A mining company's survey team has to inspect and map caves before anyone blasts nearby. Some passages are too low, unstable or foul to send people in. The team needs a four-wheeled cave inspection robot, driven by joystick over radio, or over a cable where radio fails. It must turn on the spot and be driven out backwards when a passage closes in, so the driver needs light and a picture at both ends. An emergency stop must cut the drives and leave the computer running.

Two people carry it to the cave. Wheels must come off without tools for packing, and tyres should be a size that cycle shops stock.

The team already owns two things that the robot must use:
- lithium-ion packs, 112 x 127 x 62 mm, 1.4 kg, 28.8 V, 9.9 Ah, 10 A continuous;
- a 12 V lidar, 103 mm in diameter and 72 mm high, with a 1/4-20 base thread, which looks 15 degrees above and below the horizontal.

The first robots should reach the team this season. The maker is a small machining workshop with one fitter. The volume cannot pay for moulds or casting patterns.

| Target | Value |
|---|---|
| Volume | 5 a year |
| Length x width x height, without aerial | at most 850 x 500 x 550 mm |
| Ground clearance | at least 65 mm |
| Mass with packs and lidar | at most 35 kg |
| Payload on top | 5 kg |
| Speed on the level | at least 0.75 m/s |
| Climb with payload | 20 degrees |
| Running time at 140 W mean | 4 h |
| Sealing | IP67 |
| Cave air | up to 25 C |
| Build cost without packs and lidar | 25,000 euros |

The designer's answer:

**1. What the ground asks of each wheel**

I plan for 25 kg plus 5 kg of payload, on 304 mm tyres.
- Climbing 20 degrees takes 30 x 9.81 x sin 20 x 0.152 / 4 = 3.8 N m a wheel.
- Turning on the spot drags the tyres sideways. With 436 mm between axles, 352 mm between wheel centres and a friction of 1, it takes 73.6 N x 0.78 x 0.152 m = 8.7 N m a wheel. The turn sizes the drive, not the slope.
- On broken ground two diagonal wheels may carry everything: 147 N each, with another 147 N sideways at the ground.

**2. Four fixed wheels, steered by skidding**

Steered wheels would need pivots, actuators and more seals in the mud. Sprung arms would add moving joints too. Both lose to a rigid hull with pneumatic tyres and four driven axles. The price is the high turning torque, and a wheel that can lift on uneven rock.

**3. Motors that pass each other**

A motor with its gearhead is 163 mm long. Two of them in line with an axle need 326 mm, but the side frames stand 200 mm apart. Widening the hull by 126 mm would make the robot 546 mm wide, over the limit. So the motors lie crosswise in the middle, the left pair 27 mm above axle height and the right pair 27 mm below. Belts in the side frames carry the torque to the axles.

- Motor: 60 W, 54 mN m, with encoder and controller in its case.
- Reduction: 111:1 in the gearhead, then 18 to 34 teeth, 210:1 in all.
- Rated torque: 0.054 x 210 x 0.66 = 7.5 N m. The gearhead's 6 N m limit allows 11 N m at the wheel for short turns.
- Speed: 55 rpm on a 152 mm radius is 0.88 m/s.

At 11 N m the belt pulls with 11 / 0.02706 = 407 N. A gearhead this size carries some 140 to 200 N on its shaft, so a milled bridge holds a bearing at each shaft's outer end. An idler on a slotted plate sets the tension. Pulleys are bonded as well as keyed, so that reversals do not hammer the keys.

**4. An axle that carries the wheel, and a wheel that pulls off**

Each axle runs in a 6001 bearing at the frame's web and a 6002 in a housing on the side cover, 35 mm apart. The wheel's centre is 42.5 mm outside the 6002. In the broken-ground case the bending there is 147 x 42.5 + 147 x 152 = 28.6 N m, and the wheel's load puts 817 and 964 N on the bearings. Belt pull and traction at peak torque raise this to about 880 and 1,020 N, within static ratings of about 2,360 and 2,850 N. The axle is 420 stainless steel, 15 mm thick there. Its 12 mm step beside the pulley governs: 817 x 24.5 = 20 N m makes 118 MPa against a yield of 600, and fatigue at that notch still needs a sum before release.

A 12 mm hexagon drives the hub and one ring pin keeps it on. The tyre is a 12 1/2 x 2 1/4 inch cycle size. Moulded or cast rims need tooling that twenty wheels a year cannot repay, so the wheels are sintered in PA12 and clamped between an aluminium hub and disc.

**5. A hull bolted from milled plates**

A hull milled from one block would start as 540 x 260 x 132 mm, 50 kg of aluminium, most of it turned to chips. A welded box would need its bearing seats and sealing faces machined after welding. I choose 6061-T6 plates: two 24 mm side frames with the belt bays milled in, two end walls, two bulkheads, lid, floor and 6 mm side covers. End walls and covers are the same at both ends and sides, which saves programs and spares. Each cover also has a middle seat, closed by a blank.

**6. Keeping water out and heat moving**

- Lid and floor have 3 mm EPDM gaskets in 2.3 mm grooves. The 0.7 mm of squeeze bridges small steps where frames and end walls meet.
- Covers and bezels have 2 mm gaskets, housings and windows O-rings, and axles greased lip seals. The seams between frames and end walls take sealant.
- A fan cannot draw air through a sealed hull. The computer therefore stands on 20 mm pillars and presses a thermal pad against the lid, which has 25 grooves milled between its fins.

**7. Seeing both ways and all round**

Each end has a camera between two LED lamps, behind polycarbonate windows in a white acetal bezel.

The lidar's middle stands 184 mm above the lid, 408 mm above ground. Its lowest beam falls 83 mm in the 308 mm to the tyre's upper edge. It passes there at 325 mm, over a tyre 300 mm high; a much shorter mast would scan the tyres. The mast is printed in PETG. Three clear uprights and a cap guard the lidar.

**8. Supply, stop and leads**

Two packs give 2 x 28.8 x 9.9 = 570 Wh, or 4.1 h at 140 W. One pack would last half as long. They lie low at the hull's ends, each behind its own fuse and ideal diode, and charge through lid sockets.

The stop button drops a relay that feeds only the drives and lays a braking resistor across them. The computer has its own converter. No lead enters a belt bay or crosses a moving joint. The lid's nine leads hang in loops, so it can be propped 100 mm up and unplugged.

**Making, at five robots a year**

- Hull plates, bezels, bridges and anchor: milled. Inside corners take a cutter's radius, and most faces are reached from two sides.
- Axles, housings, hubs, cups, studs, spacers, blanks, discs and reflectors: turned, then milled or broached where they are not round.
- Decks, shelf and battery cradles: 5052 sheet, laser-cut and bent, with clinch nuts where the sheet is too thin for threads. Idler plates: laser-cut stainless steel.
- Gaskets, battery pads and windows: cut from flat sheet. Guard uprights: routed.
- Mast: filament prints with a flat face to lie on. Wheels: sintered flat.
- Three circuit boards are made to order.
- Bought: drives, belts, pulleys, rollers, bearings, seals, tyres, converters, relays, computer, radio, cameras, connectors and screws.

**Assembly and service**

1. Fit cups, bearings and relays to the frames, lamps and cameras to the end walls, and converters to the bulkheads.
2. Join frames, walls and bulkheads with sealant and screws.
3. Bolt in motors, then lower in decks and shelf and lay the harness.
4. Fit axles, pulleys, belts, idlers and bridges; tension the belts; close the covers and add the housings.
5. Fit packs from below and close the floor.
6. Build the mast on the lid, plug in the leads, close the lid and test for leaks.
7. Push on the wheels and pin them.

A belt is reached by taking off the wheels, housings and cover of one side. A pack comes out after 14 floor screws and 4 cradle screws.

**Check against the brief**

| Target | Verdict |
|---|---|
| Size | met: 740 x 420 x 468 mm against 850 x 500 x 550, over tyres, axle tips and mast cap; a pin's ring that swings outward adds about 16 mm a side |
| Ground clearance | met: 76 mm against 65 |
| Mass | to be tested: planned at 25 kg, and a tally of the pieces comes nearer 27.5 kg; handles for its two carriers must be added |
| Payload | 5 kg on four M4 threads in the lid; to be tested on rough ground |
| Speed | met: 0.88 m/s against 0.75 |
| Climb | torque met on four wheels, 4.1 of 7.5 N m even at 27.5 kg; grip to be tested |
| Running time | to be tested: 4.1 h by calculation, with little reserve, on which the current that holds the brakes open will draw; above 2.6 W, other loads must shrink |
| IP67 | to be tested on each hull |
| 25 C air | to be tested; I expect about 50 C inside |
| Cost | not costed; plate instead of castings, printed wheels and mast, and shared covers and end walls serve it; quotes and shop hours must be totalled |
| This season | not shown: needs a schedule that includes the brakes |
| Radio or cable | radio and tether modem are drawn; the driver's station is not, and must be added |
| Foul air | open: no explosion protection is drawn; the team must say whether gas could ignite |

Weak spots, all still open:
- Standing still on a slope without power is a need that this design misses: the model has no holding brake. Without power the robot creeps down a 20 degree slope, at an estimated 0.11 m/s, and must be chocked or roped. It could roll into someone after an emergency stop, so before release it must get brakes that grip whenever the drives lose power and hold it, with its payload, on 20 degrees. A dead robot will then drag on locked wheels. Room for the brakes must still be found: 163 mm of motor and gearhead and 24 mm of shaft go in between frames 200 mm apart, which leaves 13 mm.
- Turning on grippy rock needs more than the rated torque, 9.4 N m a wheel at 27.5 kg plus payload, so such turns must be short: 5 s at most for the packs. How long the motors stand it has yet to be calculated.
- At the end of the idler's travel and at peak torque, its plate is estimated at 144 MPa against a yield of 210. It must be thickened if a fatigue sum fails.
- The guard's uprights and lugs leave three narrow shadows in the scan, and a tall payload adds another; I must ask the team whether its maps allow them.

design.py (build123d, millimetres) builds the pieces and their assembly, and ends with product, the parts list, where each made piece names the folder of its shop programs. Its other words: bodies: what moves as one, the first standing still; joins: how the copies of a body hold; joints: a tree, each at 0 in the pose drawn; couples: gears, screws, belts and cables; rolls: how it runs on the floor; cables: drawn only; order: each copy with the way it comes from, and how far; show: about six seconds of the product at work; along: threaded on before the wire is fixed; yearly: how many are made in a year; spec: the ratings, loads, sizes and flows of such a product; drives: what moves each axis; tools: tool points with their payload; tolerances: datums, sizes and fits that matter, by piece. Part 1 of 4:

FILE: design.py
"""Four-wheeled cave inspection robot: sealed aluminium hull, four belt drives, a camera between two lamps at each end, and a lidar mast.

The front is -y and the robot's left is +x. Hull sizes are u (along the hull, from its middle) and v (up, from the axles).
"""

import math
from functools import cache

from build123d import *


UP, DOWN = (Align.CENTER, Align.CENTER, Align.MIN), (Align.CENTER, Align.CENTER, Align.MAX)
BOTH = (1, -1)

# ISO metric threads, clearance holes and ISO 10642 countersinks
PITCH = {2.5: 0.45, 3: 0.5, 4: 0.7}
CORE = {2.5: 2.05, 3: 2.5, 4: 3.3}
CLEAR = {2.5: 2.9, 3: 3.4, 4: 4.5}
SINK = {3: 6.8, 4: 9.0}
LEAD_IN = 0.4
SPIGOT_PLAY, SEAT_PRESS, DOWEL_PRESS, DOWEL_PLAY = 0.04, 0.015, 0.03, 0.03  # the bearing seats come near N7

# Hull
TYRE_R = 152
AXLE_U = 218
HALF_L, INNER = 270, 100
TOP, BOTTOM, KNEE_UP, KNEE_DOWN, BEVEL = 64, -68, 36, -24, 30
SLOPE = math.tan(math.radians(BEVEL))
TOP_END, BOTTOM_END = HALF_L - (TOP - KNEE_UP) * SLOPE, HALF_L - (KNEE_DOWN - BOTTOM) * SLOPE
FRAME_T, WEB, COVER_T, PLATE_T = 24, 4, 6, 8
SIDE_T = FRAME_T + COVER_T
HALF_W = INNER + SIDE_T
GASKET_W, GASKET_T, GROOVE_W, GROOVE_DEEP = 2, 2, 3, 1.6  # 40 Shore A, so that the covers stay flat between their screws

# Side frames
BAY = [(222, -55), (247, -12), (247, 8), (227, 51)]  # one end of the belt bay
BAY_R, BELT_ROOM_D = 7, 60
BAY_SEAL_INSET, BAY_SEAL_R = 9.7, 8
EAR_U, EAR_V, EAR_W, EAR_RELIEF, EAR_PLAY = 250, 6, 15, 6, 0.2
EAR_SCREW_X, EAR_SCREW_V, EAR_THREAD = 108, 23, 5.8
FRAME_SCREWS = [(240, 44), (253, -10), (237, -42)]
FRAME_SINK_D, FRAME_SINK_DEEP, FRAME_THREAD = 8, 8, 10.1
STOP_RELIEF_W, STOP_RELIEF_V, STOP_RELIEF_DEEP = 26, 32, 8  # room for the stop button's contacts

# Side covers
EDGE_INSET = 4.5
COVER_RELIEF = 0.5  # off its upper and lower edge, so that lid and floor seat on the frames alone
COVER_SCREWS = [(e * u, v) for e in BOTH for u in (77, 205) for v in (TOP - EDGE_INSET, BOTTOM + EDGE_INSET)] + [(e * (HALF_L - EDGE_INSET), v) for e in BOTH for v in (30, -16)]
NOTCH_W, NOTCH_DEEP, COVER_THREAD = 8.5, 3, 8.1
DOWEL_D, DOWEL_L, DOWEL_SLOT = 4, 12, 6
DOWELS = [(e * 145, TOP - EDGE_INSET) for e in BOTH]
FLUTE_PITCH, FLUTE_W, FLUTE_DEEP, FLUTE_INSET, FLUTES = 12, 8, 3, 12, 21
BRIDGE_ROOM_D, BRIDGE_ROOM_DEEP = 42, 1.5  # inside, over the motor pulleys
SEAT_D, RING_SEAT_D, RING_SEAT_DEEP = 38, 42, 1.15
FLANGE_D, FLANGE_T, FLANGE_PCD, FLANGE_SCREWS = 60, 4.5, 50, 6
FLANGE_THREAD = 4.3  # blind, so that no water follows the screws into the bay

# End walls, bezels and lamps
WALL_U = 228
WALL_POCKET_X = 86
WALL_POCKETS = [(-55, 51, 246), (-42, 51, 252), (-35, 4, 259), (-26, 4, 265)]  # from v, to v, floor u
WALL_SCALLOPS, SCALLOP_X = [(-62, -36, 243), (32, 58, 252)], [(-86, -48), (-32, 32), (48, 86)]  # between the hatch screws
WALL_POCKET_R = 7
NOSE_SCREW_X, NOSE_SCREW_V, NOSE_BOSS_W, NOSE_THREAD = 57, -7, 14, 13.1  # blind; the tether's anchor fits either end, and two screws blank the other
ANCHOR = [(68, 0), (68, 10), (26, 10), (10, 32)]  # one half of its outline
ANCHOR_T, ANCHOR_R, ANCHOR_EYE_D, ANCHOR_EYE_AT, ANCHOR_EYE_CHAMFER = 10, 4, 14, (0, 18), 1
CUP_RELIEF_V, CUP_RELIEF_U = 27, 245
SEAT_U, BEZEL_V = 257, 33
BEZEL_W, BEZEL_H, BEZEL_T, BEZEL_R, BEZEL_PLAY = 148, 46, 26, 5, 0.2
BEZEL_SEAL = (140, 38, 5)
BEZEL_SCREWS = [(e * 64, k * 12) for e in BOTH for k in BOTH] + [(e * 23, 0) for e in BOTH]
BEZEL_THREAD = 8
WINDOW, WINDOW_T, WINDOW_R, WINDOW_PITCH, WINDOW_THREAD = 41, 3, 5, 46, 7
LAMP_SCREW_PITCH, CAMERA_SCREW_PITCH = 33, 25
LAMP_RING, CAMERA_RING, RING_CORD, RING_GROOVE_W = 35, 22, 1.5, 2
REFLECTOR_D, REFLECTOR_L, REFLECTOR_THROAT, REFLECTOR_MOUTH, LAMP_BORE = 32, 9, 19.5, 30, 30
LED_D, LED_T, LED_SCREW, LED_WIRE, WIRE_HOLE = 29, 1.6, 11.5, 11, 4  # the lead is potted in its hole with silicone
LENS_HOLE, CAMERA_SCREW = 19, 13

# Bulkheads
BULKHEAD_U, BULKHEAD_T, BULKHEAD_V = 60, 6, (-66, 62)
BULKHEAD_WINDOWS, BULKHEAD_WINDOW_R = [(176, -16, 50), (38, -58, -24)], 8  # width, from v, to v
BULKHEAD_SCREW_V, BULKHEAD_THREAD = (-45, 41), 6.8
CONVERTER_X, CONVERTER_V, CONVERTER_HOLES = 53, -43, [(23.6, 13.1), (-23.6, -13.1)]  # quarter brick

# Lid and floor
HATCH_SEAL = (224, 463, 12)
HATCH_GASKET, HATCH_GROOVE_W, HATCH_GROOVE_DEEP = 3, 5, 2.3  # 0.7 of squeeze, as it crosses the seams of frames and end walls
HATCH_SCREW_X, HATCH_PITCH, HATCH_THREAD = 119, 58, 9.1
END_SCREWS = [(k * 40, 238) for k in BOTH]
LID_SCREW_U = [k * HATCH_PITCH for k in range(-4, 5)]
FLOOR_SCREW_U = LID_SCREW_U[::2]
FIN_PITCH, FIN_GAP, FIN_GAPS, FIN_DEEP, FIN_L = 5, 3, 25, 3, 456
GUTTER_X, GUTTER_W = 67, 6
PANEL_X, PANEL_Y, PANEL_DEEP, PANEL_R = (73, 110), (102, 226), 2.5, 6
LID_HOLLOW, LID_HOLLOW_X, HOLLOW_Y, HOLLOW_R = 2.5, 68, 226, 9
FLOOR_HOLLOW, FLOOR_BAYS = 5.5, [(-226, -66), (-60, 60), (66, 226)]
STOP_AT, NUT_ROOM = (-96, -207), 24
POWER_AT = (86, -207)
CHARGE_AT, NETWORK_AT, AERIAL_AT = [(86, 146), (86, 176)], (86, 208), (86, 120)
VENT_AT = (86, -170)
GLANDS, GLAND_HOLE, GLAND_STEM = [(-81, 44), (81, 90)], 16.2, 12  # the leads' plugs pass the hole
LIDAR_LEAD, PAYLOAD_LEAD, IMU_LEAD = 4.5, 4, 4
TWIN_HOLES = [(0, 2.8), (0, -2.8)]  # in the first gland's insert, for the lidar's and the payload's lead
PAYLOAD_SCREW_U = (87, 145)  # M4 threads outside the seal, before and behind the mast
FOOT_SCREWS, FOOT_THREAD = [(e * 78, y) for e in BOTH for y in (-42, 10, 69)], 5.8

# Drive: 5 mm GT3 belt and pulleys, 32 mm gearhead
MOTOR_U, MOTOR_V = 41, 27
GEARHEAD_D, GEARHEAD_L, GEARHEAD_RATIO, GEARHEAD_PCD, PILOT_D = 32, 43, 111, 26, 16
MOTOR_W, MOTOR_H, MOTOR_L, MOTOR_NOSE = 33, 53, 120, 24
SHAFT_D, SHAFT_L = 8, 24
SHAFT_KEY_W, SHAFT_KEY_L, SHAFT_KEY_DEEP, SHAFT_KEY_HUB, SHAFT_KEY_Z = 3, 16, 1.8, 1.4, 11
ROTOR_SHAFT_D, ROTOR_FLAT_DEEP = 4, 0.5  # the motor's shaft, with a flat for the sun pinion
PINION_D, PINION_Z, PINION_GRIP = 8, (-37, -14.1), 8  # from the gearhead's flange
BOND_PLAY = 0.03  # in the bores of both pulleys and the sun pinion: retaining compound fills it, so that no reversal works on keys or flat
SET_SCREW_D, SET_SCREW_L = 3, 6
BELT_PITCH, BELT_W, BELT_TEETH, BELT_BACK, BELT_LAND, BELT_Z = 5, 15, 98, 1.17, 0.57, 14
MOTOR_TEETH, AXLE_TEETH, PULLEY_W = 18, 34, 18
MOTOR_PULLEY_W, PULLEY_FLANGE_D, PULLEY_FLANGE_T, PULLEY_RECESS_D, PULLEY_RECESS_DEEP = 17.4, 32, 0.7, 20.5, 3.9
IDLER_U, IDLER_V, IDLER_D, IDLER_PIN = 85, -2, 24, 8
IDLER_RANGE = (-4, 8)  # v of the stud: it takes up belts from 489.7 to 494.2 long
IDLER_TRAVEL, IDLER_MIDDLE = IDLER_RANGE[1] - IDLER_RANGE[0], sum(IDLER_RANGE) / 2
IDLER_PLATE, IDLER_PLATE_T, IDLER_SCREWS = (30, 46), 2, (22, 34)
IDLER_NOSE = 9  # the plate's reach past the stud and its corner radius, which keep it clear of the belt
IDLER_SLOT_W, STUD_COLLAR_D, STUD_COLLAR_T, STUD_L, STUD_THREAD = 8.5, 14, 0.5, 17.3, 9.1

# Pulley bridge, from the frame's web
BRIDGE_W, BRIDGE_H, BRIDGE_CAP_H, BRIDGE_WINDOW_D = 41, 19.5, 21, 24
BRIDGE_POCKET_W, BRIDGE_POCKET_H, BRIDGE_CHEEK_U, BRIDGE_BOSS_D, BRIDGE_LIP_D = 36, 19.1, 48, 19.5, 13.5
BRIDGE_BEARING, BRIDGE_BEARING_Z = (SHAFT_D, 16, 5), 15.2  # 688
BRIDGE_SCREWS, BRIDGE_DOWELS = ([(e * 16, e * k * 14) for e in BOTH] for k in (-1, 1))
BRIDGE_SCREW_Z, BRIDGE_DOWEL_OUT, BRIDGE_DOWEL_HOLE = 12, 3.5, 4.06  # the play in the frame lets the bridge settle on the shafts

# Axle line, outward from the frame's inner face
CUP_D, CUP_T, CUP_SPIGOT, CUP_PCD, CUP_SHOULDER_D = 50, 9, 32, 42, 24
INNER_BEARING, INNER_BEARING_Z = (12, 28, 8), -5.5  # 6001
OUTER_BEARING, OUTER_BEARING_Z = (15, 32, 9), -1  # 6002, from the cover's face
SEAL_OD, SEAL_W, SEAL_DEEP = 26, 7, 7.3  # DIN 3760
SPIGOT_L, HOUSING_L, HOUSING_NOSE_D, RIB_T, RIB_R = 5.5, 17, 33, 4, 3
AXLE_START, AXLE_STEP, HEX_Z, AXLE_END, HEX_AF = -8.5, BELT_Z + PULLEY_W / 2, 70, 110, 12
CENTRE_DEEP = 2.5
AXLE_TIP_D, AXLE_TIP_L = 10, 3.5  # leads the hexagon into the hub
KEY_W, KEY_L, KEY_DEEP, KEY_HUB = 4, 16, 2.5, 1.8  # DIN 6885 A
SPACER_D, SPACER_L = 16, BELT_Z - PULLEY_W / 2 - INNER_BEARING_Z - INNER_BEARING[2]  # ground to suit, for 0.1 of end play
PIN_Z, PIN_D, PIN_HOLE, PIN_COLLAR, PIN_GRIP = 104.3, 5, 5.2, 8, 12.5
WHEEL_Z, WHEEL_HUB_W, WHEEL_HUB_D, BOLT_PCD, SPOKES = 76, 34, 62, 48, 5
HUB_D, HUB_FLANGE_T, HUB_NECK_D, HUB_NECK_L, SLEEVE_D, NOSE_D, NOSE_L, DISC_T = 64, 7, 30, 4, 24, 20, 7, 5
HUB_Z = WHEEL_Z - WHEEL_HUB_W / 2  # the face that the wheel lies on
HUB_PLAY = 0.08

# Rim and tyre: ETRTO 54-203
BEAD_R, RIM_HALF, RIM_LIP_R, RIM_LIP_T, RIM_INSIDE_R, VALVE_HOLE = 101.5, 17, 108, 3, 92, 8.5
RIM_ROOT, HEEL_R, WELL_R = 5, 1.5, 3  # the flanges' root under the bead seats, and the radii at the beads' heels and in the well
VALVE_D, VALVE_L = 7.7, 28  # Schrader 8V1
SPOKE_ROOT, SPOKE_TIP, SPOKE_TIP_W = 16, 9, 16
CROWN_R, CROWN_CENTRE, SHOULDER_ANGLE, SIDEWALL_R, CASING = 27, 122.5, 66, 21, 3.5
TYRE_SEAM_D = 1.2  # the mould's seam, half of it proud of the crown
KNOB, KNOBS, KNOB_ROWS = (4, 7, 6.5), 60, [(0, 0), (36, 0), (-36, 0), (17, 0.5), (-17, 0.5), (55, 0.5), (-55, 0.5)]

# Decks, shelf and battery cradles, as at the front
SHEET_T, DECK_V, DECK_Y, DECK_X, DECK_END_X = 2, 3, (-226, -84), 93, 76
TRAY_HALF = INNER - 0.3  # the trays drop in freely, and their screws draw the flanges to the frames
DECK_FLANGE_Y, FLANGE_DROP, TRAY_SCREW_DROP, DECK_SCREW_U = (-187, -97), 21, 12, (112, 172)
SHELF_V, SHELF_W, SHELF_SCREW_U, SHELF_WINDOW = 16, 46, 12, (75, 22, 30)
STOP_BREAK, POWER_BREAK, IMU_BREAK = (-68, -217), (68, -217), (-80, -96)  # sockets for the lid's leads, mouths up, each in the bay that its lead hangs in
LIDAR_BREAK, PAYLOAD_BREAK = (-80, 11), (-80, -11)  # on the shelf
BREAK_D, BREAK_HOLE, BREAK_FLANGE_T, BREAK_L, BREAK_NOSE_L, BREAK_PLUG_L = 9, 9.2, 1.2, 18, 10, 26  # push-pull, size 0B
CLINCH_HOLE, STANDOFF_HOLE, STANDOFF_L = 5.4, 4.2, 8
BATTERY, BATTERY_Y, PAD, PAD_T, PAD_GAP = (112, 127, 62), -162, (80, 84), 6, 4  # BB-2590
CRADLE_T, CRADLE_L, CRADLE_X, CRADLE_PLAY, CRADLE_TAB = 1.5, 84, 74, 0.5, (40, 13)
CRADLE_SCREWS = [(e * 67, k * 33) for e in BOTH for k in BOTH]

# Electronics: size, place and tapped holes
COMPUTER, COMPUTER_AT, COMPUTER_HOLES = (117, 112, 38), (3, -160), [(e * 47.5, k * 45) for e in BOTH for k in BOTH]
PILLAR_M, PILLAR_L, PILLAR_AF, PILLAR_THREAD, PILLAR_UNDERCUT, COMPUTER_THREAD = 3, 20, 5.5, 6, 0.75, 7  # four pillars lift the computer off the battery's deck and up to the lid
SPREADER, HEAT_PAD = (90, 90, 2), (80, 80, 4.5)  # the pad is squeezed by 1, and passes the computer's 28 W into the lid's fins with a drop of 5 K
SWITCH, SWITCH_AT, SWITCH_HOLES = (122, 54, 24), (0, -199), [(e * 47.5, 0) for e in BOTH]
ADAPTER, ADAPTER_AT = (20, 52, 14), (84, -135)
TETHER, TETHER_AT = (22, 64, 16), (-84, -140)
RADIO, RADIO_AT = (22, 64, 34), (84, -140)
SLIM_HOLES = [(0, k * 20) for k in BOTH]
WEB_UNIT_U, WEB_UNIT_V, WEB_UNIT_HOLES = 139, -42, [(e * 24, 0) for e in BOTH]
SHUNT, SHUNT_AT, SHUNT_HOLES = (90, 40, 14), (0, -42), [(e * 35, 0) for e in BOTH]  # on the left frame, which cools it
RESISTOR, RESISTOR_AT, RESISTOR_HOLES = (28, 28, 14), (196, -41), [(e * 9, e * 10) for e in BOTH]  # on the right frame
BOARD_T, BOARD_HOLE = 1.6, 3.2
MOTOR_BOARD, MOTOR_BOARD_HOLES = (120, 44), [(x, k * 17) for x in (-55, 0, 55) for k in BOTH]
BATTERY_BOARD, BATTERY_BOARD_AT, BATTERY_BOARD_HOLES = (120, 56), (0, -114), [(x, k * 23) for x in (-55, 0, 55) for k in BOTH]
LAMP_BOARD, LAMP_BOARD_AT, LAMP_BOARD_HOLES = (40, 100), (-77, -135), [(x, k * 45) for x in (-11, 15.5) for k in BOTH]
MOTOR_PLUGS = {"J1": (0, 0), "J2": (-45, 8), "J3": (-45, -8), "J4": (45, -8), "J5": (45, 8), "J6": (24, -17)}
BATTERY_PLUGS = {"J1": (-46, 8), "J2": (-46, -8), "J3": (-8, 0), "J4": (14, 0), "J5": (44, 15), "J6": (44, 5), "J7": (44, -5), "J8": (44, -15), "J9": (-44, 21), "J10": (-44, -21), "J11": (-13, 21), "J12": (-13, -21), "J13": (17, -21), "J14": (12, 23), "J15": (26.5, 23), "J16": (36.5, 23), "J17": (46.5, 23)}
NANO_AT = (2, 23.5)
LAMP_PLUGS = {"J1": (-15, -18.5), "J2": (-14, -35), "J3": (-5, -35), "J4": (4, -35), "J5": (13, -35), "J6": (2, -4), "J7": (-16, 35)}

# Mast, from the top of the lid
FOOT_X, FOOT_Y, FOOT_T, GLAND_ROOM = 101, (-52, 78), 6, 24
POST, POST_X, POST_HOLLOW, POST_SCREW_Y = (27, 96, 128), 43.5, (21, 64), 39
PLUG_AT, PLUG_LUG, PLUG_HOLE = (19, -36, 16), (21, 14), 12.4
PLATFORM_D, PLATFORM_T, LIDAR_PAD = 166, 10, 2
LIDAR_D, LIDAR_BANDS, LIDAR_DOWELS, LIDAR_CABLE_ANGLE = 103, (19, 38, 15), 88.9, 126  # 1/4-20 centre thread
LIDAR_PIN_OUT = 5
CABLE_HOLE_R, CABLE_HOLE_D, CABLE_SLIT = 74, 10, 5  # the lidar's lead is laid in from the rim
PRINT_PLAY = 0.5  # across a printed hole or slot that takes another piece
GUARD_ANGLES, GUARD_R, GUARD_T, GUARD_TONGUE, GUARD_RELIEF = (-22, 202, 90), (61, 78), 4, (8, 8), 3
LUG_R, LUG_W, LUG_H, LUG_SCREW = (58, 81), 11, 21, (69.5, 11)
CAP_D, CAP_T, CAP_CHAMFER, CAP_FACETS, CAP_HUB_D, CAP_HUB_H, CAP_GAP = 156, 12, 7, 16, 96, 13, 1.5
IMU, IMU_Y, IMU_HOLES = (44, 36, 20), 28, [(e * 16, 0) for e in BOTH]
PLATFORM_Z = FOOT_T + POST[2]
LIDAR_Z = PLATFORM_Z + PLATFORM_T + LIDAR_PAD
CAP_Z = LIDAR_Z + sum(LIDAR_BANDS) + CAP_GAP + CAP_HUB_H
GUARD_H = CAP_Z - PLATFORM_Z - PLATFORM_T


def polar(radius, angle):
    return radius * math.cos(math.radians(angle)), radius * math.sin(math.radians(angle))


def circle_of(pcd, count, start=0, about=(0, 0)):
    return [(about[0] + x, about[1] + y) for x, y in (polar(pcd / 2, start + k * 360 / count) for k in range(count))]


def square_of(pitch, about=(0, 0)):
    return [(about[0] + e * pitch / 2, about[1] + k * pitch / 2) for e in BOTH for k in BOTH]


def shifted(points, by):
    return [(x + by[0], y + by[1]) for x, y in points]


def both_ends(points):
    """A closed outline from the corners of its +u end, listed upward."""
    return [*points, *[(-u, v) for u, v in reversed(points)]]


def hull_end(inset=0):
    """The four corners of the hull's bevelled end, so far inside its skin."""
    slip = inset * math.tan(math.radians(BEVEL / 2))
    side, low, high = HALF_L - inset, KNEE_DOWN + slip, KNEE_UP - slip
    return [(side - (low - BOTTOM - inset) * SLOPE, BOTTOM + inset), (side, low), (side, high), (side - (TOP - inset - high) * SLOPE, TOP - inset)]


def facing(origin, way):
    """A place whose z points the given way."""
    return Plane(origin, z_dir=way).location


def bore(d, depth):
    """Cuts a round hole down from each current place."""
    Cylinder(d / 2, depth, align=DOWN, mode=Mode.SUBTRACT)


def tapped(d, depth):
    """Cuts a blind thread, drilled 1.6 pitches deeper than it is tapped."""
    bore(d, depth)
    bore(CORE[d], depth + 1.6 * PITCH[d])


def lead_in(d):
    Cone(d / 2, d / 2 + LEAD_IN, LEAD_IN, align=DOWN, mode=Mode.SUBTRACT)


def countersunk(d, depth):
    bore(CLEAR[d], depth)
    Cone(CLEAR[d] / 2, SINK[d] / 2, (SINK[d] - CLEAR[d]) / 2, align=DOWN, mode=Mode.SUBTRACT)


def dowel_hole(depth):
    """Cuts a reamed, blind hole that a dowel is pressed into."""
    bore(DOWEL_D - DOWEL_PRESS, depth)
    bore(DOWEL_D - 0.2, depth + 1)
    lead_in(DOWEL_D)


def at_height(points, z):
    return [(x, y, z) for x, y in points]


def rounded(points, radius):
    with BuildSketch() as sketch:
        Polygon(*points, align=None)
        fillet(sketch.vertices(), radius)
    return sketch.sketch


def section(profile):
    """The half section of a turned piece, from (diameter, z) corners."""
    with BuildSketch(Plane.XZ) as sketch:
        Polygon(*[(d / 2, z) for d, z in profile], align=None)
    return sketch.sketch


def bay_band(width):
    """The seal line round the belt bay."""
    with BuildSketch() as band:
        add(rounded(both_ends(hull_end(BAY_SEAL_INSET - width / 2)), BAY_SEAL_R + width / 2))
        add(rounded(both_ends(hull_end(BAY_SEAL_INSET + width / 2)), BAY_SEAL_R - width / 2), mode=Mode.SUBTRACT)
    return band.sketch


def oblong_band(line, width):
    """The seal line of a lid, floor or bezel."""
    across, along, radius = line
    with BuildSketch() as band:
        RectangleRounded(across + width, along + width, radius + width / 2)
        RectangleRounded(across - width, along - width, radius - width / 2, mode=Mode.SUBTRACT)
    return band.sketch


# Hull

AXLES = [(e * AXLE_U, 0) for e in BOTH]
SEATS = [*AXLES, (0, 0)]
CUP_SCREWS = [p for axle in AXLES for p in circle_of(CUP_PCD, 3, 30, axle)]
HOUSING_SCREWS = [p for seat in SEATS for p in circle_of(FLANGE_PCD, FLANGE_SCREWS, 30, seat)]
BULKHEAD_SCREWS = [(e * (BULKHEAD_U + BULKHEAD_T / 2), v) for e in BOTH for v in BULKHEAD_SCREW_V]
TRAY_SCREWS = [(e * u, DECK_V - TRAY_SCREW_DROP) for e in BOTH for u in DECK_SCREW_U] + [(e * SHELF_SCREW_U, SHELF_V - TRAY_SCREW_DROP) for e in BOTH]
WALL_SCREWS = [(e * u, v) for e in BOTH for u, v in FRAME_SCREWS]
WEB_UNIT_SCREWS = [p for e in BOTH for p in shifted(WEB_UNIT_HOLES, (e * WEB_UNIT_U, WEB_UNIT_V))]
LID_SCREWS = [(e * HATCH_SCREW_X, u) for e in BOTH for u in LID_SCREW_U] + [(x, e * u) for e in BOTH for x, u in END_SCREWS]
FLOOR_SCREWS = [(e * HATCH_SCREW_X, u) for e in BOTH for u in FLOOR_SCREW_U] + [(x, e * u) for e in BOTH for x, u in END_SCREWS]
PAYLOAD_SCREWS = [(e * HATCH_SCREW_X, k * u) for e in BOTH for k in BOTH for u in PAYLOAD_SCREW_U]
SHUNT_SCREWS, RESISTOR_SCREWS = shifted(SHUNT_HOLES, SHUNT_AT), shifted([(x, -y) for x, y in RESISTOR_HOLES], RESISTOR_AT)
NOSE_SCREWS = [(e * NOSE_SCREW_X, NOSE_SCREW_V) for e in BOTH]
LAMPS = [(e * WINDOW_PITCH, 0) for e in BOTH]
WINDOW_SCREWS = [p for lamp in LAMPS for p in square_of(LAMP_SCREW_PITCH, lamp)] + square_of(CAMERA_SCREW_PITCH)
LED_SCREWS = [(x, k * LED_SCREW) for x, _ in LAMPS for k in BOTH]
LED_WIRES = [(e * (WINDOW_PITCH - LED_WIRE), 0) for e in BOTH]
CAMERA_SCREWS = [(k * CAMERA_SCREW, k * CAMERA_SCREW) for k in BOTH]
CONVERTER_SCREWS = [p for e in BOTH for p in shifted(CONVERTER_HOLES, (e * CONVERTER_X, CONVERTER_V))]
SEAT_Z, SEAT_BACK_Z = SEAT_U - WALL_U, WALL_POCKETS[1][2] - WALL_U


def motors(level):
    """The left frame carries its motors high (level 1) and the right frame low (-1), so that they pass each other."""
    return [(e * MOTOR_U, level * MOTOR_V) for e in BOTH]


def gearhead_screws(level):
    return [p for motor in motors(level) for p in circle_of(GEARHEAD_PCD, 4, 45, motor)]


def idler_screws(level):
    return [(e * IDLER_U, -level * v) for e in BOTH for v in IDLER_SCREWS]


def idler_slots(level):
    return [(e * IDLER_U, level * IDLER_MIDDLE) for e in BOTH]


def under_bridge(level, points):
    return shifted(points, (0, level * MOTOR_V))


def frame_edge_holes():
    """Blind threads in a frame's edges: place, outward direction, size and depth."""
    z = HATCH_SCREW_X - INNER
    holes = [((u, TOP, z), (0, 1, 0), 4, HATCH_THREAD) for u in LID_SCREW_U] + [((u, BOTTOM, z), (0, -1, 0), 4, HATCH_THREAD) for u in FLOOR_SCREW_U]
    return holes + [((e * EAR_U, EAR_SCREW_V, EAR_SCREW_X - INNER), (e, 0, 0), 3, EAR_THREAD) for e in BOTH]


def side_frame(level):
    with BuildPart() as frame:
        with BuildSketch():
            Polygon(*both_ends(hull_end()), align=None)
        extrude(amount=FRAME_T)
        extrude(Pos(0, 0, WEB) * rounded(both_ends(BAY), BAY_R), amount=FRAME_T, mode=Mode.SUBTRACT)
        with Locations(*at_height(AXLES, FRAME_T)):
            bore(BELT_ROOM_D, FRAME_T - WEB)
        extrude(Pos(0, 0, FRAME_T) * bay_band(GROOVE_W), amount=-GROOVE_DEEP, mode=Mode.SUBTRACT)
        with BuildSketch():  # rebates for the end walls' ears
            with Locations((EAR_U, EAR_V)):
                Rectangle(HALF_L, TOP, align=Align.MIN)
            with Locations((EAR_U + EAR_RELIEF / 3, EAR_V + EAR_RELIEF / 3)):
                Circle(EAR_RELIEF / 2)
            mirror(about=Plane.YZ)
        extrude(amount=EAR_W, mode=Mode.SUBTRACT)
        for seats, d in ((AXLES, CUP_SPIGOT), (motors(level), PILOT_D)):
            with Locations(*[facing((u, v, 0), (0, 0, -1)) for u, v in seats]):
                bore(d, WEB)
                lead_in(d)
        with BuildSketch():
            with Locations(*idler_slots(level)):
                SlotCenterToCenter(IDLER_TRAVEL, IDLER_SLOT_W, rotation=90)
        extrude(amount=WEB, mode=Mode.SUBTRACT)
        with Locations(*at_height(CUP_SCREWS + gearhead_screws(level) + BULKHEAD_SCREWS, WEB)):
            countersunk(3, WEB)
        with Locations(*at_height(TRAY_SCREWS, WEB)):
            countersunk(4, WEB)
        with Locations(*at_height(idler_screws(level) + under_bridge(level, BRIDGE_SCREWS) + WEB_UNIT_SCREWS, WEB)):
            bore(4, WEB)
        with Locations(*at_height(WALL_SCREWS, FRAME_T)):
            bore(CLEAR[4], FRAME_T)
            bore(FRAME_SINK_D, FRAME_SINK_DEEP)
        with Locations(*at_height(COVER_SCREWS, FRAME_T)):
            tapped(4, COVER_THREAD)
        with Locations(*at_height(DOWELS, FRAME_T)):
            dowel_hole(DOWEL_L - COVER_T + 1)
        with Locations(*at_height(under_bridge(level, BRIDGE_DOWELS), WEB)):
            bore(BRIDGE_DOWEL_HOLE, WEB)
            lead_in(BRIDGE_DOWEL_HOLE)
        for place, way, d, depth in frame_edge_holes():
            with Locations(facing(place, way)):
                tapped(d, depth)
    return frame.part


def make_left_frame():
    with BuildPart() as frame:
        add(side_frame(1))
        with Locations(*at_height(SHUNT_SCREWS, WEB)):
            countersunk(3, WEB)
    return frame.part


def make_right_frame():
    with BuildPart() as frame:
        add(side_frame(-1))
        with BuildSketch():
            with Locations((-STOP_AT[1], STOP_RELIEF_V)):
                RectangleRounded(STOP_RELIEF_W, TOP, BAY_R, align=(Align.CENTER, Align.MIN))
        extrude(amount=STOP_RELIEF_DEEP, mode=Mode.SUBTRACT)
        with Locations(*at_height(RESISTOR_SCREWS, WEB)):
            bore(3, WEB)
    return frame.part


def flutes():
    """The slots between a cover's ribs: u, and the lowest and highest v of the cutter's centre."""
    inset = FLUTE_INSET + FLUTE_W / 2
    (_, bottom), (side, low), (_, high), (_, top) = hull_end(inset)
    keep, slots = FLANGE_D / 2 + FLUTE_W / 2 + 1, []
    for u in (k * FLUTE_PITCH for k in range(-FLUTES, FLUTES + 1)):
        first, last = max(bottom, low - (side - abs(u)) / SLOPE), min(top, high + (side - abs(u)) / SLOPE)
        near = min(abs(u - seat) for seat, _ in SEATS)
        gap = math.sqrt(keep**2 - near**2) if near < keep else 0
        runs = [(first, -gap), (gap, last)] if gap else [(first, last)]
        slots += [(u, round(a, 1), round(b, 1)) for a, b in runs if b - a > 2]
    return slots


def notch_ways():
    """Each screw notch of a cover, and the way it opens to the edge."""
    return [((u, v), (math.copysign(1, u), 0) if abs(u) > EAR_U else (0, math.copysign(1, v))) for u, v in COVER_SCREWS]


COVER_END = [(BOTTOM_END + COVER_RELIEF * SLOPE, BOTTOM + COVER_RELIEF), (HALF_L, KNEE_DOWN), (HALF_L, KNEE_UP), (TOP_END + COVER_RELIEF * SLOPE, TOP - COVER_RELIEF)]


def make_side_cover():
    with BuildPart() as cover:
        with BuildSketch():
            Polygon(*both_ends(COVER_END), align=None)
        extrude(amount=COVER_T)
        with BuildSketch(Plane.XY.offset(COVER_T)):
            for u, first, last in flutes():
                SlotCenterPoint((u, (first + last) / 2), (u, last), FLUTE_W)
        extrude(amount=-FLUTE_DEEP, mode=Mode.SUBTRACT)
        with BuildSketch(Plane.XY.offset(COVER_T)):
            for (u, v), (du, dv) in notch_ways():
                SlotCenterPoint((u + du * EDGE_INSET, v + dv * EDGE_INSET), (u, v), NOTCH_W)
        extrude(amount=-NOTCH_DEEP, mode=Mode.SUBTRACT)
        with Locations(*at_height(COVER_SCREWS, COVER_T)):
            bore(CLEAR[4], COVER_T)
        with Locations(*at_height(SEATS, COVER_T)):
            bore(SEAT_D, COVER_T)
            bore(RING_SEAT_D, RING_SEAT_DEEP)
        with Locations(*at_height(HOUSING_SCREWS, COVER_T)):
            tapped(3, FLANGE_THREAD)
        with Locations(*at_height(motors(1) + motors(-1), BRIDGE_ROOM_DEEP)):  # one cover fits either frame
            bore(BRIDGE_ROOM_D, BRIDGE_ROOM_DEEP)
        with BuildSketch():  # one dowel locates the cover, the other only clocks it
            with Locations(DOWELS[0]):
                Circle((DOWEL_D + DOWEL_PLAY) / 2)
            with Locations(DOWELS[1]):
                SlotOverall(DOWEL_SLOT, DOWEL_D + DOWEL_PLAY)
        extrude(amount=COVER_T, mode=Mode.SUBTRACT)
    return cover.part


def wall_edge_holes():
    """Blind threads in an end wall's edges: place, outward direction, size and depth."""
    holes = [((e * INNER, v, u - WALL_U), (e, 0, 0), 4, FRAME_THREAD) for e in BOTH for u, v in FRAME_SCREWS]
    return holes + [((x, v, u - WALL_U), (0, k, 0), 4, HATCH_THREAD) for x, u in END_SCREWS for v, k in ((TOP, 1), (BOTTOM, -1))]


def wall_pockets():
    """Each pocket's span across the wall, its edges and floor, and the u at which it begins. The two deepest leave a boss for each nose screw."""
    near, far = (NOSE_SCREW_X + k * NOSE_BOSS_W / 2 for k in (-1, 1))
    whole, parted = [(-WALL_POCKET_X, WALL_POCKET_X)], [(-WALL_POCKET_X, -far), (-near, near), (far, WALL_POCKET_X)]
    starts = [WALL_U] + [floor for _, _, floor in WALL_POCKETS]
    steps = [(span, pocket, start) for pocket, start, spans in zip(WALL_POCKETS, starts, (whole, whole, parted, parted)) for span in spans]
    return steps + [(span, scallop, WALL_U) for scallop in WALL_SCALLOPS for span in SCALLOP_X]


def make_end_wall():
    """Its inner face lies on z = 0, and z points out of the hull."""
    with BuildPart() as wall:
        with BuildSketch(Plane.YZ):
            Polygon((BOTTOM, 0), (TOP, 0), *[(v, u - WALL_U) for u, v in reversed(hull_end())], align=None)
        extrude(amount=INNER + EAR_W - EAR_PLAY, both=True)
        with BuildSketch():  # the sides are cut back to the ears
            with Locations((INNER, BOTTOM)):
                Rectangle(EAR_W, TOP - BOTTOM, align=Align.MIN)
            mirror(about=Plane.YZ)
        extrude(amount=EAR_U - WALL_U, mode=Mode.SUBTRACT)
        with BuildSketch():  # a sharp corner under each ear keeps the sealing face whole
            with Locations((INNER, BOTTOM)):
                Rectangle(EAR_W, EAR_V - BOTTOM, align=Align.MIN)
            mirror(about=Plane.YZ)
        extrude(amount=HALF_L - WALL_U, mode=Mode.SUBTRACT)
        for (left, right), (low, high, floor), _ in wall_pockets():
            with BuildSketch():
                with Locations(((left + right) / 2, (low + high) / 2)):
                    RectangleRounded(right - left, high - low, WALL_POCKET_R)
            extrude(amount=floor - WALL_U, mode=Mode.SUBTRACT)
        Box(2 * INNER, 2 * CUP_RELIEF_V, CUP_RELIEF_U - WALL_U, align=UP, mode=Mode.SUBTRACT)
        with BuildSketch(Plane.XY.offset(SEAT_Z)):  # the bezel's seat runs out on the upper bevel
            with Locations((0, BEZEL_V - BEZEL_H / 2 - BEZEL_PLAY)):
                RectangleRounded(BEZEL_W + 2 * BEZEL_PLAY, 2 * BEZEL_H, BEZEL_R + BEZEL_PLAY, align=(Align.CENTER, Align.MIN))
        extrude(amount=HALF_L - SEAT_U, mode=Mode.SUBTRACT)
        for points, d in (([(0, 0)], LENS_HOLE), (BEZEL_SCREWS, CLEAR[3]), (LED_WIRES, WIRE_HOLE), (LED_SCREWS + CAMERA_SCREWS, 2.5)):
            with Locations(*at_height(shifted(points, (0, BEZEL_V)), SEAT_Z)):
                bore(d, SEAT_Z - SEAT_BACK_Z)
        with Locations(*[(e * EAR_SCREW_X, EAR_SCREW_V, HALF_L - WALL_U) for e in BOTH]):
            countersunk(3, HALF_L - EAR_U)
        with Locations(*at_height(NOSE_SCREWS, HALF_L - WALL_U)):
            tapped(4, NOSE_THREAD)
            Cone(2, SINK[4] / 2, SINK[4] / 2 - 2, align=DOWN, mode=Mode.SUBTRACT)
        for place, way, d, depth in wall_edge_holes():
            with Locations(facing(place, way)):
                tapped(d, depth)
    return wall.part


def make_tether_anchor():
    """Its back lies on y = 0. The tether's cable grip and the recovery rope are shackled to its eye"""
    with BuildPart() as anchor:
        extrude(rounded(both_ends(ANCHOR), ANCHOR_R), amount=ANCHOR_T)
        with Locations((*ANCHOR_EYE_AT, ANCHOR_T)):
            bore(ANCHOR_EYE_D, ANCHOR_T)
        chamfer(anchor.edges(Select.LAST).filter_by(GeomType.CIRCLE), ANCHOR_EYE_CHAMFER)
        with Locations(*[facing((x, ANCHOR[1][1], ANCHOR_T / 2), (0, 1, 0)) for x, _ in NOSE_SCREWS]):
            bore(CLEAR[4], ANCHOR[1][1])
    return anchor.part


def bulkhead_edge_holes():
    return [((e * INNER, v, BULKHEAD_T / 2), (e, 0, 0), 3, BULKHEAD_THREAD) for e in BOTH for v in BULKHEAD_SCREW_V]


def make_bulkhead():
    with BuildPart() as bulkhead:
        with BuildSketch():
            with Locations((0, sum(BULKHEAD_V) / 2)):
                Rectangle(2 * INNER, BULKHEAD_V[1] - BULKHEAD_V[0])
            for width, low, high in BULKHEAD_WINDOWS:
                with Locations((0, (low + high) / 2)):
                    RectangleRounded(width, high - low, BULKHEAD_WINDOW_R, mode=Mode.SUBTRACT)
        extrude(amount=BULKHEAD_T)
        with Locations(*at_height(CONVERTER_SCREWS, BULKHEAD_T)):
            bore(3, BULKHEAD_T)
        for place, way, d, depth in bulkhead_edge_holes():
            with Locations(facing(place, way)):
                tapped(d, depth)
    return bulkhead.part


PANELS = [(e * sum(PANEL_X) / 2, k * sum(PANEL_Y) / 2) for e in BOTH for k in BOTH]
PANEL = (PANEL_X[1] - PANEL_X[0], PANEL_Y[1] - PANEL_Y[0])
LID_HOLES = [([STOP_AT, POWER_AT, *CHARGE_AT], 16.2), ([NETWORK_AT], 20.2), ([AERIAL_AT], 6.5), ([VENT_AT], 12.2)]
LID_HOLLOW_CORNERS = [(INNER, -HOLLOW_Y), (INNER, -PANEL_Y[0]), (LID_HOLLOW_X, -PANEL_Y[0]), (LID_HOLLOW_X, PANEL_Y[0]), (INNER, PANEL_Y[0]), (INNER, HOLLOW_Y)]


def make_lid():
    with BuildPart() as lid:
        with BuildSketch(Plane.YZ):
            Polygon(*both_ends([(TOP_END, 0), (TOP_END - PLATE_T * SLOPE, PLATE_T)]), align=None)
        extrude(amount=HALF_W, both=True)
        with BuildSketch(Plane.XY.offset(PLATE_T)):
            with GridLocations(FIN_PITCH, 0, FIN_GAPS, 1):
                SlotOverall(FIN_L, FIN_GAP, rotation=90)
            with GridLocations(2 * GUTTER_X, 0, 2, 1):
                SlotOverall(FIN_L, GUTTER_W, rotation=90)
        extrude(amount=-FIN_DEEP, mode=Mode.SUBTRACT)
        with BuildSketch(Plane.XY.offset(PLATE_T)):
            with Locations(*PANELS):
                RectangleRounded(*PANEL, PANEL_R)
        extrude(amount=-PANEL_DEEP, mode=Mode.SUBTRACT)
        with BuildSketch():
            add(rounded(both_ends(LID_HOLLOW_CORNERS), HOLLOW_R))
            with Locations(STOP_AT):
                Circle(NUT_ROOM / 2)
        extrude(amount=LID_HOLLOW, mode=Mode.SUBTRACT)
        extrude(oblong_band(HATCH_SEAL, HATCH_GROOVE_W), amount=HATCH_GROOVE_DEEP, mode=Mode.SUBTRACT)
        with Locations(*at_height(LID_SCREWS, PLATE_T)):
            countersunk(4, PLATE_T)
        for points, d in (*LID_HOLES, (GLANDS, GLAND_HOLE), (PAYLOAD_SCREWS, 4)):
            with Locations(*at_height(points, PLATE_T)):
                bore(d, PLATE_T)
        with Locations(*at_height(FOOT_SCREWS, PLATE_T)):
            tapped(3, FOOT_THREAD)
    return lid.part


def make_floor():
    """Its sealing face lies on z = 0, and z points out of the hull."""
    with BuildPart() as floor:
        Box(2 * HALF_W, 2 * BOTTOM_END, PLATE_T, align=UP)
        with BuildSketch():
            for first, last in FLOOR_BAYS:
                with Locations((0, (first + last) / 2)):
                    RectangleRounded(2 * INNER, last - first, HOLLOW_R)
        extrude(amount=FLOOR_HOLLOW, mode=Mode.SUBTRACT)
        extrude(oblong_band(HATCH_SEAL, HATCH_GROOVE_W), amount=HATCH_GROOVE_DEEP, mode=Mode.SUBTRACT)
        with Locations(*at_height(FLOOR_SCREWS, PLATE_T)):
            countersunk(4, PLATE_T)
    return floor.part


def gasket(band, thickness=GASKET_T):
    with BuildPart() as part:
        extrude(band, amount=thickness)
    return part.part


def make_hatch_gasket():
    """It lies against its groove's inner wall, where the water presses it."""
    (across, along, radius), spare = HATCH_SEAL, HATCH_GROOVE_W - HATCH_GASKET
    return gasket(oblong_band((across - spare, along - spare, radius - spare / 2), HATCH_GASKET), HATCH_GASKET)


def make_cover_gasket():
    return gasket(bay_band(GASKET_W))


def make_bezel_gasket():
    return gasket(oblong_band(BEZEL_SEAL, GASKET_W))


# Cameras and lamps

WINDOW_Z = BEZEL_T - WINDOW_T
WINDOW_RINGS = [(lamp, LAMP_RING) for lamp in LAMPS] + [((0, 0), CAMERA_RING)]


def make_bezel():
    with BuildPart() as bezel:
        with BuildSketch():
            RectangleRounded(BEZEL_W, BEZEL_H, BEZEL_R)
        extrude(amount=BEZEL_T)
        chamfer(bezel.edges().group_by(Axis.Z)[-1], 0.8)
        with BuildSketch(Plane.XY.offset(BEZEL_T)):
            with GridLocations(WINDOW_PITCH, 0, 3, 1):
                RectangleRounded(WINDOW + 2 * BEZEL_PLAY, WINDOW + 2 * BEZEL_PLAY, WINDOW_R + BEZEL_PLAY)
        extrude(amount=-WINDOW_T, mode=Mode.SUBTRACT)
        with Locations(*at_height(LAMPS, WINDOW_Z)):
            bore(REFLECTOR_D, REFLECTOR_L)
            bore(LAMP_BORE, WINDOW_Z)
        with Locations((0, 0, WINDOW_Z)):
            bore(LENS_HOLE, WINDOW_Z)
        with BuildSketch(Plane.XY.offset(WINDOW_Z)):
            for place, ring in WINDOW_RINGS:
                with Locations(place):
                    Circle((ring + RING_CORD + RING_GROOVE_W) / 2)
                    Circle((ring + RING_CORD - RING_GROOVE_W) / 2, mode=Mode.SUBTRACT)
        extrude(amount=-RING_SEAT_DEEP, mode=Mode.SUBTRACT)
        extrude(oblong_band(BEZEL_SEAL, GROOVE_W), amount=GROOVE_DEEP, mode=Mode.SUBTRACT)
        with Locations(*at_height(WINDOW_SCREWS, WINDOW_Z)):
            tapped(2.5, WINDOW_THREAD)
        with Locations(*[facing((x, y, 0), (0, 0, -1)) for x, y in BEZEL_SCREWS]):
            tapped(3, BEZEL_THREAD)
    return bezel.part


def window(screw_pitch):
    with BuildPart() as pane:
        with BuildSketch():
            RectangleRounded(WINDOW, WINDOW, WINDOW_R)
            with Locations(*square_of(screw_pitch)):
                Circle(CLEAR[2.5] / 2, mode=Mode.SUBTRACT)
        extrude(amount=WINDOW_T)
    return pane.part


def make_lamp_window():
    return window(LAMP_SCREW_PITCH)


def make_camera_window():
    return window(CAMERA_SCREW_PITCH)


def turned(outside, inside=None):
    """A piece of revolution. Both profiles rise along z."""
    inside = inside or [(0, outside[0][1]), (0, outside[-1][1])]
    with BuildPart() as part:
        revolve(section([*outside, *reversed(inside)]), Axis.Z)
    return part.part


REFLECTOR_OUTSIDE = [(REFLECTOR_D - 0.2 - 0.6, 0), (REFLECTOR_D - 0.2, 0.3), (REFLECTOR_D - 0.2, REFLECTOR_L - 0.1)]
REFLECTOR_INSIDE = [(REFLECTOR_THROAT, 0), (REFLECTOR_THROAT, 1), (REFLECTOR_MOUTH, REFLECTOR_L - 0.1)]


def make_reflector():
    return turned(REFLECTOR_OUTSIDE, REFLECTOR_INSIDE)


def make_led_module():
    with BuildPart() as module:
        Cylinder(LED_D / 2, LED_T, align=UP)
        with Locations((0, 0, LED_T)):
            Box(5, 5, 1.4, align=UP)
        with Locations(*[(0, k * LED_SCREW, LED_T) for k in BOTH]):
            bore(CLEAR[2.5], LED_T)
    return module.part


def make_led_lens():
    with BuildPart() as lens:
        revolve(section([(8, 0), (12, 0), (18.5, 10), (18.5, 14), (8, 14), (0, 12.5), (0, 3), (8, 3)]), Axis.Z)
    return lens.part


def make_camera():
    """Its flange lies on z = 0 and it looks along z."""
    with BuildPart() as camera:
        with BuildSketch():
            RectangleRounded(32, 32, 3)
            with Locations(*CAMERA_SCREWS):
                Circle(CLEAR[2.5] / 2, mode=Mode.SUBTRACT)
        extrude(amount=-2)
        Cylinder(12, 14, align=DOWN)
        revolve(section([(0, 0), (14, 0), (14, 17), (18, 19), (18, 27), (15, 27), (13, 25.5), (8, 26.5), (0, 27)]), Axis.Z)
        with Locations((0, -11, -8)):
            Box(8, 8, 7)  # socket
    return camera.part


# Drive

JOURNAL_D, AXLE_D = INNER_BEARING[0], OUTER_BEARING[0]
CLIP_GROOVE = {8: (7.6, 0.9), 12: (11.5, 1.1), 28: (29.4, 1.3), 32: (33.7, 1.3)}  # DIN 471 and DIN 472: diameter and width
AXLE_OUTSIDE = [(JOURNAL_D - 1, AXLE_START), (JOURNAL_D, AXLE_START + 0.5), (JOURNAL_D, AXLE_STEP), (AXLE_D, AXLE_STEP), (AXLE_D, HEX_Z - 0.6), (AXLE_D - 0.8, HEX_Z), (AXLE_D - 0.8, AXLE_END - AXLE_TIP_L), (AXLE_TIP_D, AXLE_END)]


def clip_groove(d, z):
    """The section of a circlip's groove that begins at z."""
    floor, width = CLIP_GROOVE[d]
    mouth = 2 * d - floor
    return section([(mouth, z), (floor, z), (floor, z + width), (mouth, z + width)])


def make_axle():
    with BuildPart() as axle:
        add(turned(AXLE_OUTSIDE))
        revolve(clip_groove(JOURNAL_D, INNER_BEARING_Z - CLIP_GROOVE[JOURNAL_D][1]), Axis.Z, mode=Mode.SUBTRACT)
        with Locations((0, 0, AXLE_START)):  # 60 degree centre hole
            Cone(CENTRE_DEEP * math.tan(math.radians(30)), 0, CENTRE_DEEP, align=UP, mode=Mode.SUBTRACT)
        with BuildSketch(Plane.XY.offset(HEX_Z)):
            Circle(AXLE_D)
            RegularPolygon((HEX_AF - HUB_PLAY) / 2, 6, major_radius=False, rotation=30, mode=Mode.SUBTRACT)
        extrude(amount=AXLE_END - HEX_Z, mode=Mode.SUBTRACT)
        with BuildSketch(Plane.YZ.offset(JOURNAL_D / 2 - KEY_DEEP)):
            with Locations((0, BELT_Z)):
                SlotOverall(KEY_L, KEY_W, rotation=90)
        extrude(amount=KEY_DEEP, mode=Mode.SUBTRACT)
        with Locations(facing((AXLE_D, 0, PIN_Z), (1, 0, 0))):
            bore(PIN_HOLE, 2 * AXLE_D)
    return axle.part


CUP_SEAT_Z = INNER_BEARING_Z + INNER_BEARING[2]
CUP_OUTSIDE = [(CUP_D - 1, -CUP_T), (CUP_D, 0.5 - CUP_T), (CUP_D, 0), (CUP_SPIGOT - SPIGOT_PLAY, 0), (CUP_SPIGOT - SPIGOT_PLAY, WEB - LEAD_IN), (CUP_SPIGOT - SPIGOT_PLAY - 2 * LEAD_IN, WEB)]
CUP_INSIDE = [(INNER_BEARING[1] + 2 * LEAD_IN, -CUP_T), (INNER_BEARING[1] - SEAT_PRESS, LEAD_IN - CUP_T), (INNER_BEARING[1] - SEAT_PRESS, CUP_SEAT_Z), (CUP_SHOULDER_D, CUP_SEAT_Z), (CUP_SHOULDER_D, WEB)]

def make_bearing_cup():
    with BuildPart() as cup:
        add(turned(CUP_OUTSIDE, CUP_INSIDE))
        revolve(clip_groove(INNER_BEARING[1], INNER_BEARING_Z - CLIP_GROOVE[INNER_BEARING[1]][1]), Axis.Z, mode=Mode.SUBTRACT)
        with Locations(*circle_of(CUP_PCD, 3, 30)):
            bore(3, CUP_T)
    return cup.part


SPACER_OUTSIDE, SPACER_INSIDE = [(SPACER_D, 0), (SPACER_D, SPACER_L)], [(JOURNAL_D + 0.2, 0), (JOURNAL_D + 0.2, SPACER_L)]


def make_axle_spacer():
    return turned(SPACER_OUTSIDE, SPACER_INSIDE)


HOUSING_SEAT_Z = OUTER_BEARING_Z + OUTER_BEARING[2]
FLANGED_SPIGOT = [(SEAT_D - SPIGOT_PLAY - 2 * LEAD_IN, -SPIGOT_L), (SEAT_D - SPIGOT_PLAY, LEAD_IN - SPIGOT_L), (SEAT_D - SPIGOT_PLAY, 0), (FLANGE_D, 0), (FLANGE_D, FLANGE_T - 0.5), (FLANGE_D - 1, FLANGE_T)]
HOUSING_OUTSIDE = [*FLANGED_SPIGOT, (FLANGE_D - 2, FLANGE_T), (HOUSING_NOSE_D, HOUSING_L)]
HOUSING_INSIDE = [(OUTER_BEARING[1] + 2 * LEAD_IN, -SPIGOT_L), (OUTER_BEARING[1] - SEAT_PRESS, LEAD_IN - SPIGOT_L), (OUTER_BEARING[1] - SEAT_PRESS, HOUSING_SEAT_Z), (CUP_SHOULDER_D, HOUSING_SEAT_Z), (CUP_SHOULDER_D, HOUSING_L - SEAL_DEEP), (SEAL_OD, HOUSING_L - SEAL_DEEP), (SEAL_OD, HOUSING_L - 0.8), (SEAL_OD + 0.6, HOUSING_L)]


def make_axle_housing():
    with BuildPart() as housing:
        add(turned(HOUSING_OUTSIDE, HOUSING_INSIDE))
        revolve(clip_groove(OUTER_BEARING[1], OUTER_BEARING_Z - CLIP_GROOVE[OUTER_BEARING[1]][1]), Axis.Z, mode=Mode.SUBTRACT)
        with BuildSketch(Plane.XY.offset(FLANGE_T)) as pockets:  # six ribs stay between the screws
            Circle(FLANGE_D)
            Circle(SEAT_D / 2, mode=Mode.SUBTRACT)
            with PolarLocations(0, FLANGE_SCREWS // 2, angular_range=180):
                Rectangle(3 * FLANGE_D, RIB_T, mode=Mode.SUBTRACT)
            fillet([v for v in pockets.vertices() if math.hypot(v.X, v.Y) < FLANGE_D / 2], RIB_R)
        extrude(amount=HOUSING_L, mode=Mode.SUBTRACT)
        with Locations(*at_height(circle_of(FLANGE_PCD, FLANGE_SCREWS, 30), FLANGE_T)):
            bore(CLEAR[3], FLANGE_T)
    return housing.part


def make_blank():
    with BuildPart() as blank:
        add(turned(FLANGED_SPIGOT))
        with Locations(*at_height(circle_of(FLANGE_PCD, FLANGE_SCREWS, 30), FLANGE_T)):
            bore(CLEAR[3], FLANGE_T)
    return blank.part


def make_idler_plate():
    """Sliding it under its two screws sets the belt's tension."""
    width, length = IDLER_PLATE
    with BuildPart() as plate:
        with BuildSketch():
            with Locations((0, IDLER_NOSE)):
                RectangleRounded(width, length + IDLER_NOSE, IDLER_NOSE, align=(Align.CENTER, Align.MAX))
            Circle(CLEAR[4] / 2, mode=Mode.SUBTRACT)
            with Locations((0, -sum(IDLER_SCREWS) / 2 - IDLER_MIDDLE)):
                SlotCenterToCenter(IDLER_SCREWS[1] - IDLER_SCREWS[0] + IDLER_TRAVEL, CLEAR[4], rotation=90, mode=Mode.SUBTRACT)
        extrude(amount=IDLER_PLATE_T)
    return plate.part


STUD_OUTSIDE = [(STUD_COLLAR_D, 0), (STUD_COLLAR_D, STUD_COLLAR_T), (IDLER_PIN, STUD_COLLAR_T), (IDLER_PIN, STUD_L - 0.3), (IDLER_PIN - 0.6, STUD_L)]


def make_idler_stud():
    with BuildPart() as stud:
        add(turned(STUD_OUTSIDE))
        revolve(clip_groove(IDLER_PIN, STUD_COLLAR_T + BELT_W), Axis.Z, mode=Mode.SUBTRACT)
        with Locations(facing((0, 0, 0), (0, 0, -1))):
            tapped(4, STUD_THREAD)
    return stud.part


def make_idler_race():
    """NATR 8 track roller: inner ring with its side washers."""
    return turned([(19, 0), (19, 1), (12, 1), (12, BELT_W - 1), (19, BELT_W - 1), (19, BELT_W)], [(IDLER_PIN + 0.6, 0), (IDLER_PIN, 0.3), (IDLER_PIN, BELT_W - 0.3), (IDLER_PIN + 0.6, BELT_W)])


def make_idler_roller():
    return turned([(IDLER_D, 0.5), (IDLER_D, BELT_W - 0.5)], [(19.2, 0.5), (19.2, 1.05), (12.06, 1.05), (12.06, BELT_W - 1.05), (19.2, BELT_W - 1.05), (19.2, BELT_W - 0.5)])


def pitch_radius(teeth):
    return teeth * BELT_PITCH / (2 * math.pi)


# The belt's way anticlockwise round axle pulley, idler (on its back) and motor pulley
BELT_WHEELS = [(Vector(0, 0), pitch_radius(AXLE_TEETH)), (Vector(AXLE_U - IDLER_U, IDLER_V), -IDLER_D / 2 - BELT_BACK), (Vector(AXLE_U - MOTOR_U, MOTOR_V), pitch_radius(MOTOR_TEETH))]


@cache
def belt_legs():
    """For each wheel: centre, radius, the belt's heading as it arrives, the angle that it wraps, and the run to the next."""
    pairs = list(zip(BELT_WHEELS, BELT_WHEELS[1:] + BELT_WHEELS[:1]))
    headings = [math.atan2((q - p).Y, (q - p).X) - math.asin((s - r) / (q - p).length) for (p, r), (q, s) in pairs]
    return [(p, r, headings[k - 1], (math.copysign(1, r) * (headings[k] - headings[k - 1])) % math.tau, math.sqrt((q - p).length ** 2 - (s - r) ** 2)) for k, ((p, r), (q, s)) in enumerate(pairs)]


BELT_L = sum(abs(r) * wrap + run for _, r, _, wrap, run in belt_legs())


def belt_point(along, out):
    """The point so far along the belt, and so far outside its pitch line."""
    along %= BELT_L
    for centre, r, heading, wrap, run in belt_legs():
        if along <= abs(r) * wrap + run + 1e-6:
            bent = min(along, abs(r) * wrap)
            ahead = Vector(math.cos(heading + bent / r), math.sin(heading + bent / r))
            return centre + Vector(ahead.Y, -ahead.X) * (r + out) + ahead * (along - bent)
        along -= abs(r) * wrap + run


def pulley_phase(wheel):
    """The angle at which one of the belt's teeth lies on that wheel."""
    start = sum(abs(r) * wrap + run for _, r, _, wrap, run in belt_legs()[:wheel])
    step = BELT_L / BELT_TEETH
    spoke = belt_point((math.ceil(start / step) + 2) * step, 0) - BELT_WHEELS[wheel][0]
    return math.degrees(math.atan2(spoke.Y, spoke.X))


def make_belt():
    step, start = BELT_L / BELT_TEETH, 0
    with BuildPart() as belt:
        with BuildSketch():
            with BuildLine():
                for _, r, _, wrap, run in belt_legs():
                    end = start + abs(r) * wrap
                    ThreePointArc(*[belt_point(s, BELT_BACK) for s in (start, (start + end) / 2, end)])
                    Line(belt_point(end, BELT_BACK), belt_point(end + run, BELT_BACK))
                    start = end + run
            make_face()
            tooth = [(-1.55, 0), (-1.2, 1.3), (-0.5, 1.9), (0.5, 1.9), (1.2, 1.3), (1.55, 0)]
            Polygon(*[belt_point(k * step + s, -BELT_LAND - deep) for k in range(BELT_TEETH) for s, deep in tooth], align=None, mode=Mode.SUBTRACT)
        extrude(amount=BELT_W / 2, both=True)
    return belt.part


def pulley(teeth, width):
    tip = pitch_radius(teeth) - BELT_LAND
    with BuildPart() as part:
        with BuildSketch():
            Circle(tip)
            with PolarLocations(tip, teeth):
                SlotOverall(4.3, 3.25, mode=Mode.SUBTRACT)
        extrude(amount=width / 2, both=True)
    return part.part


def bevelled_bore(d, width):
    half = width / 2
    return [(0, -half), (d + 2 * LEAD_IN, -half), (d, LEAD_IN - half), (d, half - LEAD_IN), (d + 2 * LEAD_IN, half), (0, half)]


def make_axle_pulley():
    """It has no flanges, so that the belt slides off once the idler is out."""
    with BuildPart() as part:
        add(pulley(AXLE_TEETH, PULLEY_W))
        revolve(section(bevelled_bore(JOURNAL_D + BOND_PLAY, PULLEY_W)), Axis.Z, mode=Mode.SUBTRACT)
        Box(JOURNAL_D / 2 + KEY_HUB, KEY_W, PULLEY_W, align=(Align.MIN, Align.CENTER, Align.CENTER), mode=Mode.SUBTRACT)
    return part.part


def make_motor_pulley():
    """The bridge's bearing stands in its recess."""
    with BuildPart() as part:
        add(pulley(MOTOR_TEETH, MOTOR_PULLEY_W))
        with Locations(*[(0, 0, k * (MOTOR_PULLEY_W - PULLEY_FLANGE_T) / 2) for k in BOTH]):
            Cylinder(PULLEY_FLANGE_D / 2, PULLEY_FLANGE_T)
        revolve(section(bevelled_bore(SHAFT_D + BOND_PLAY, MOTOR_PULLEY_W)), Axis.Z, mode=Mode.SUBTRACT)
        with Locations((0, 0, MOTOR_PULLEY_W / 2)):
            bore(PULLEY_RECESS_D, PULLEY_RECESS_DEEP)
        Box(SHAFT_D / 2 + SHAFT_KEY_HUB, SHAFT_KEY_W, MOTOR_PULLEY_W, align=(Align.MIN, Align.CENTER, Align.CENTER), mode=Mode.SUBTRACT)
        with Locations(facing((SHAFT_D / 2 + SHAFT_KEY_HUB, 0, 0), (-1, 0, 0))):  # the set screw bears on the key
            bore(SET_SCREW_D, PULLEY_FLANGE_D / 2)
    return part.part


BRIDGE_SEATS = motors(0)
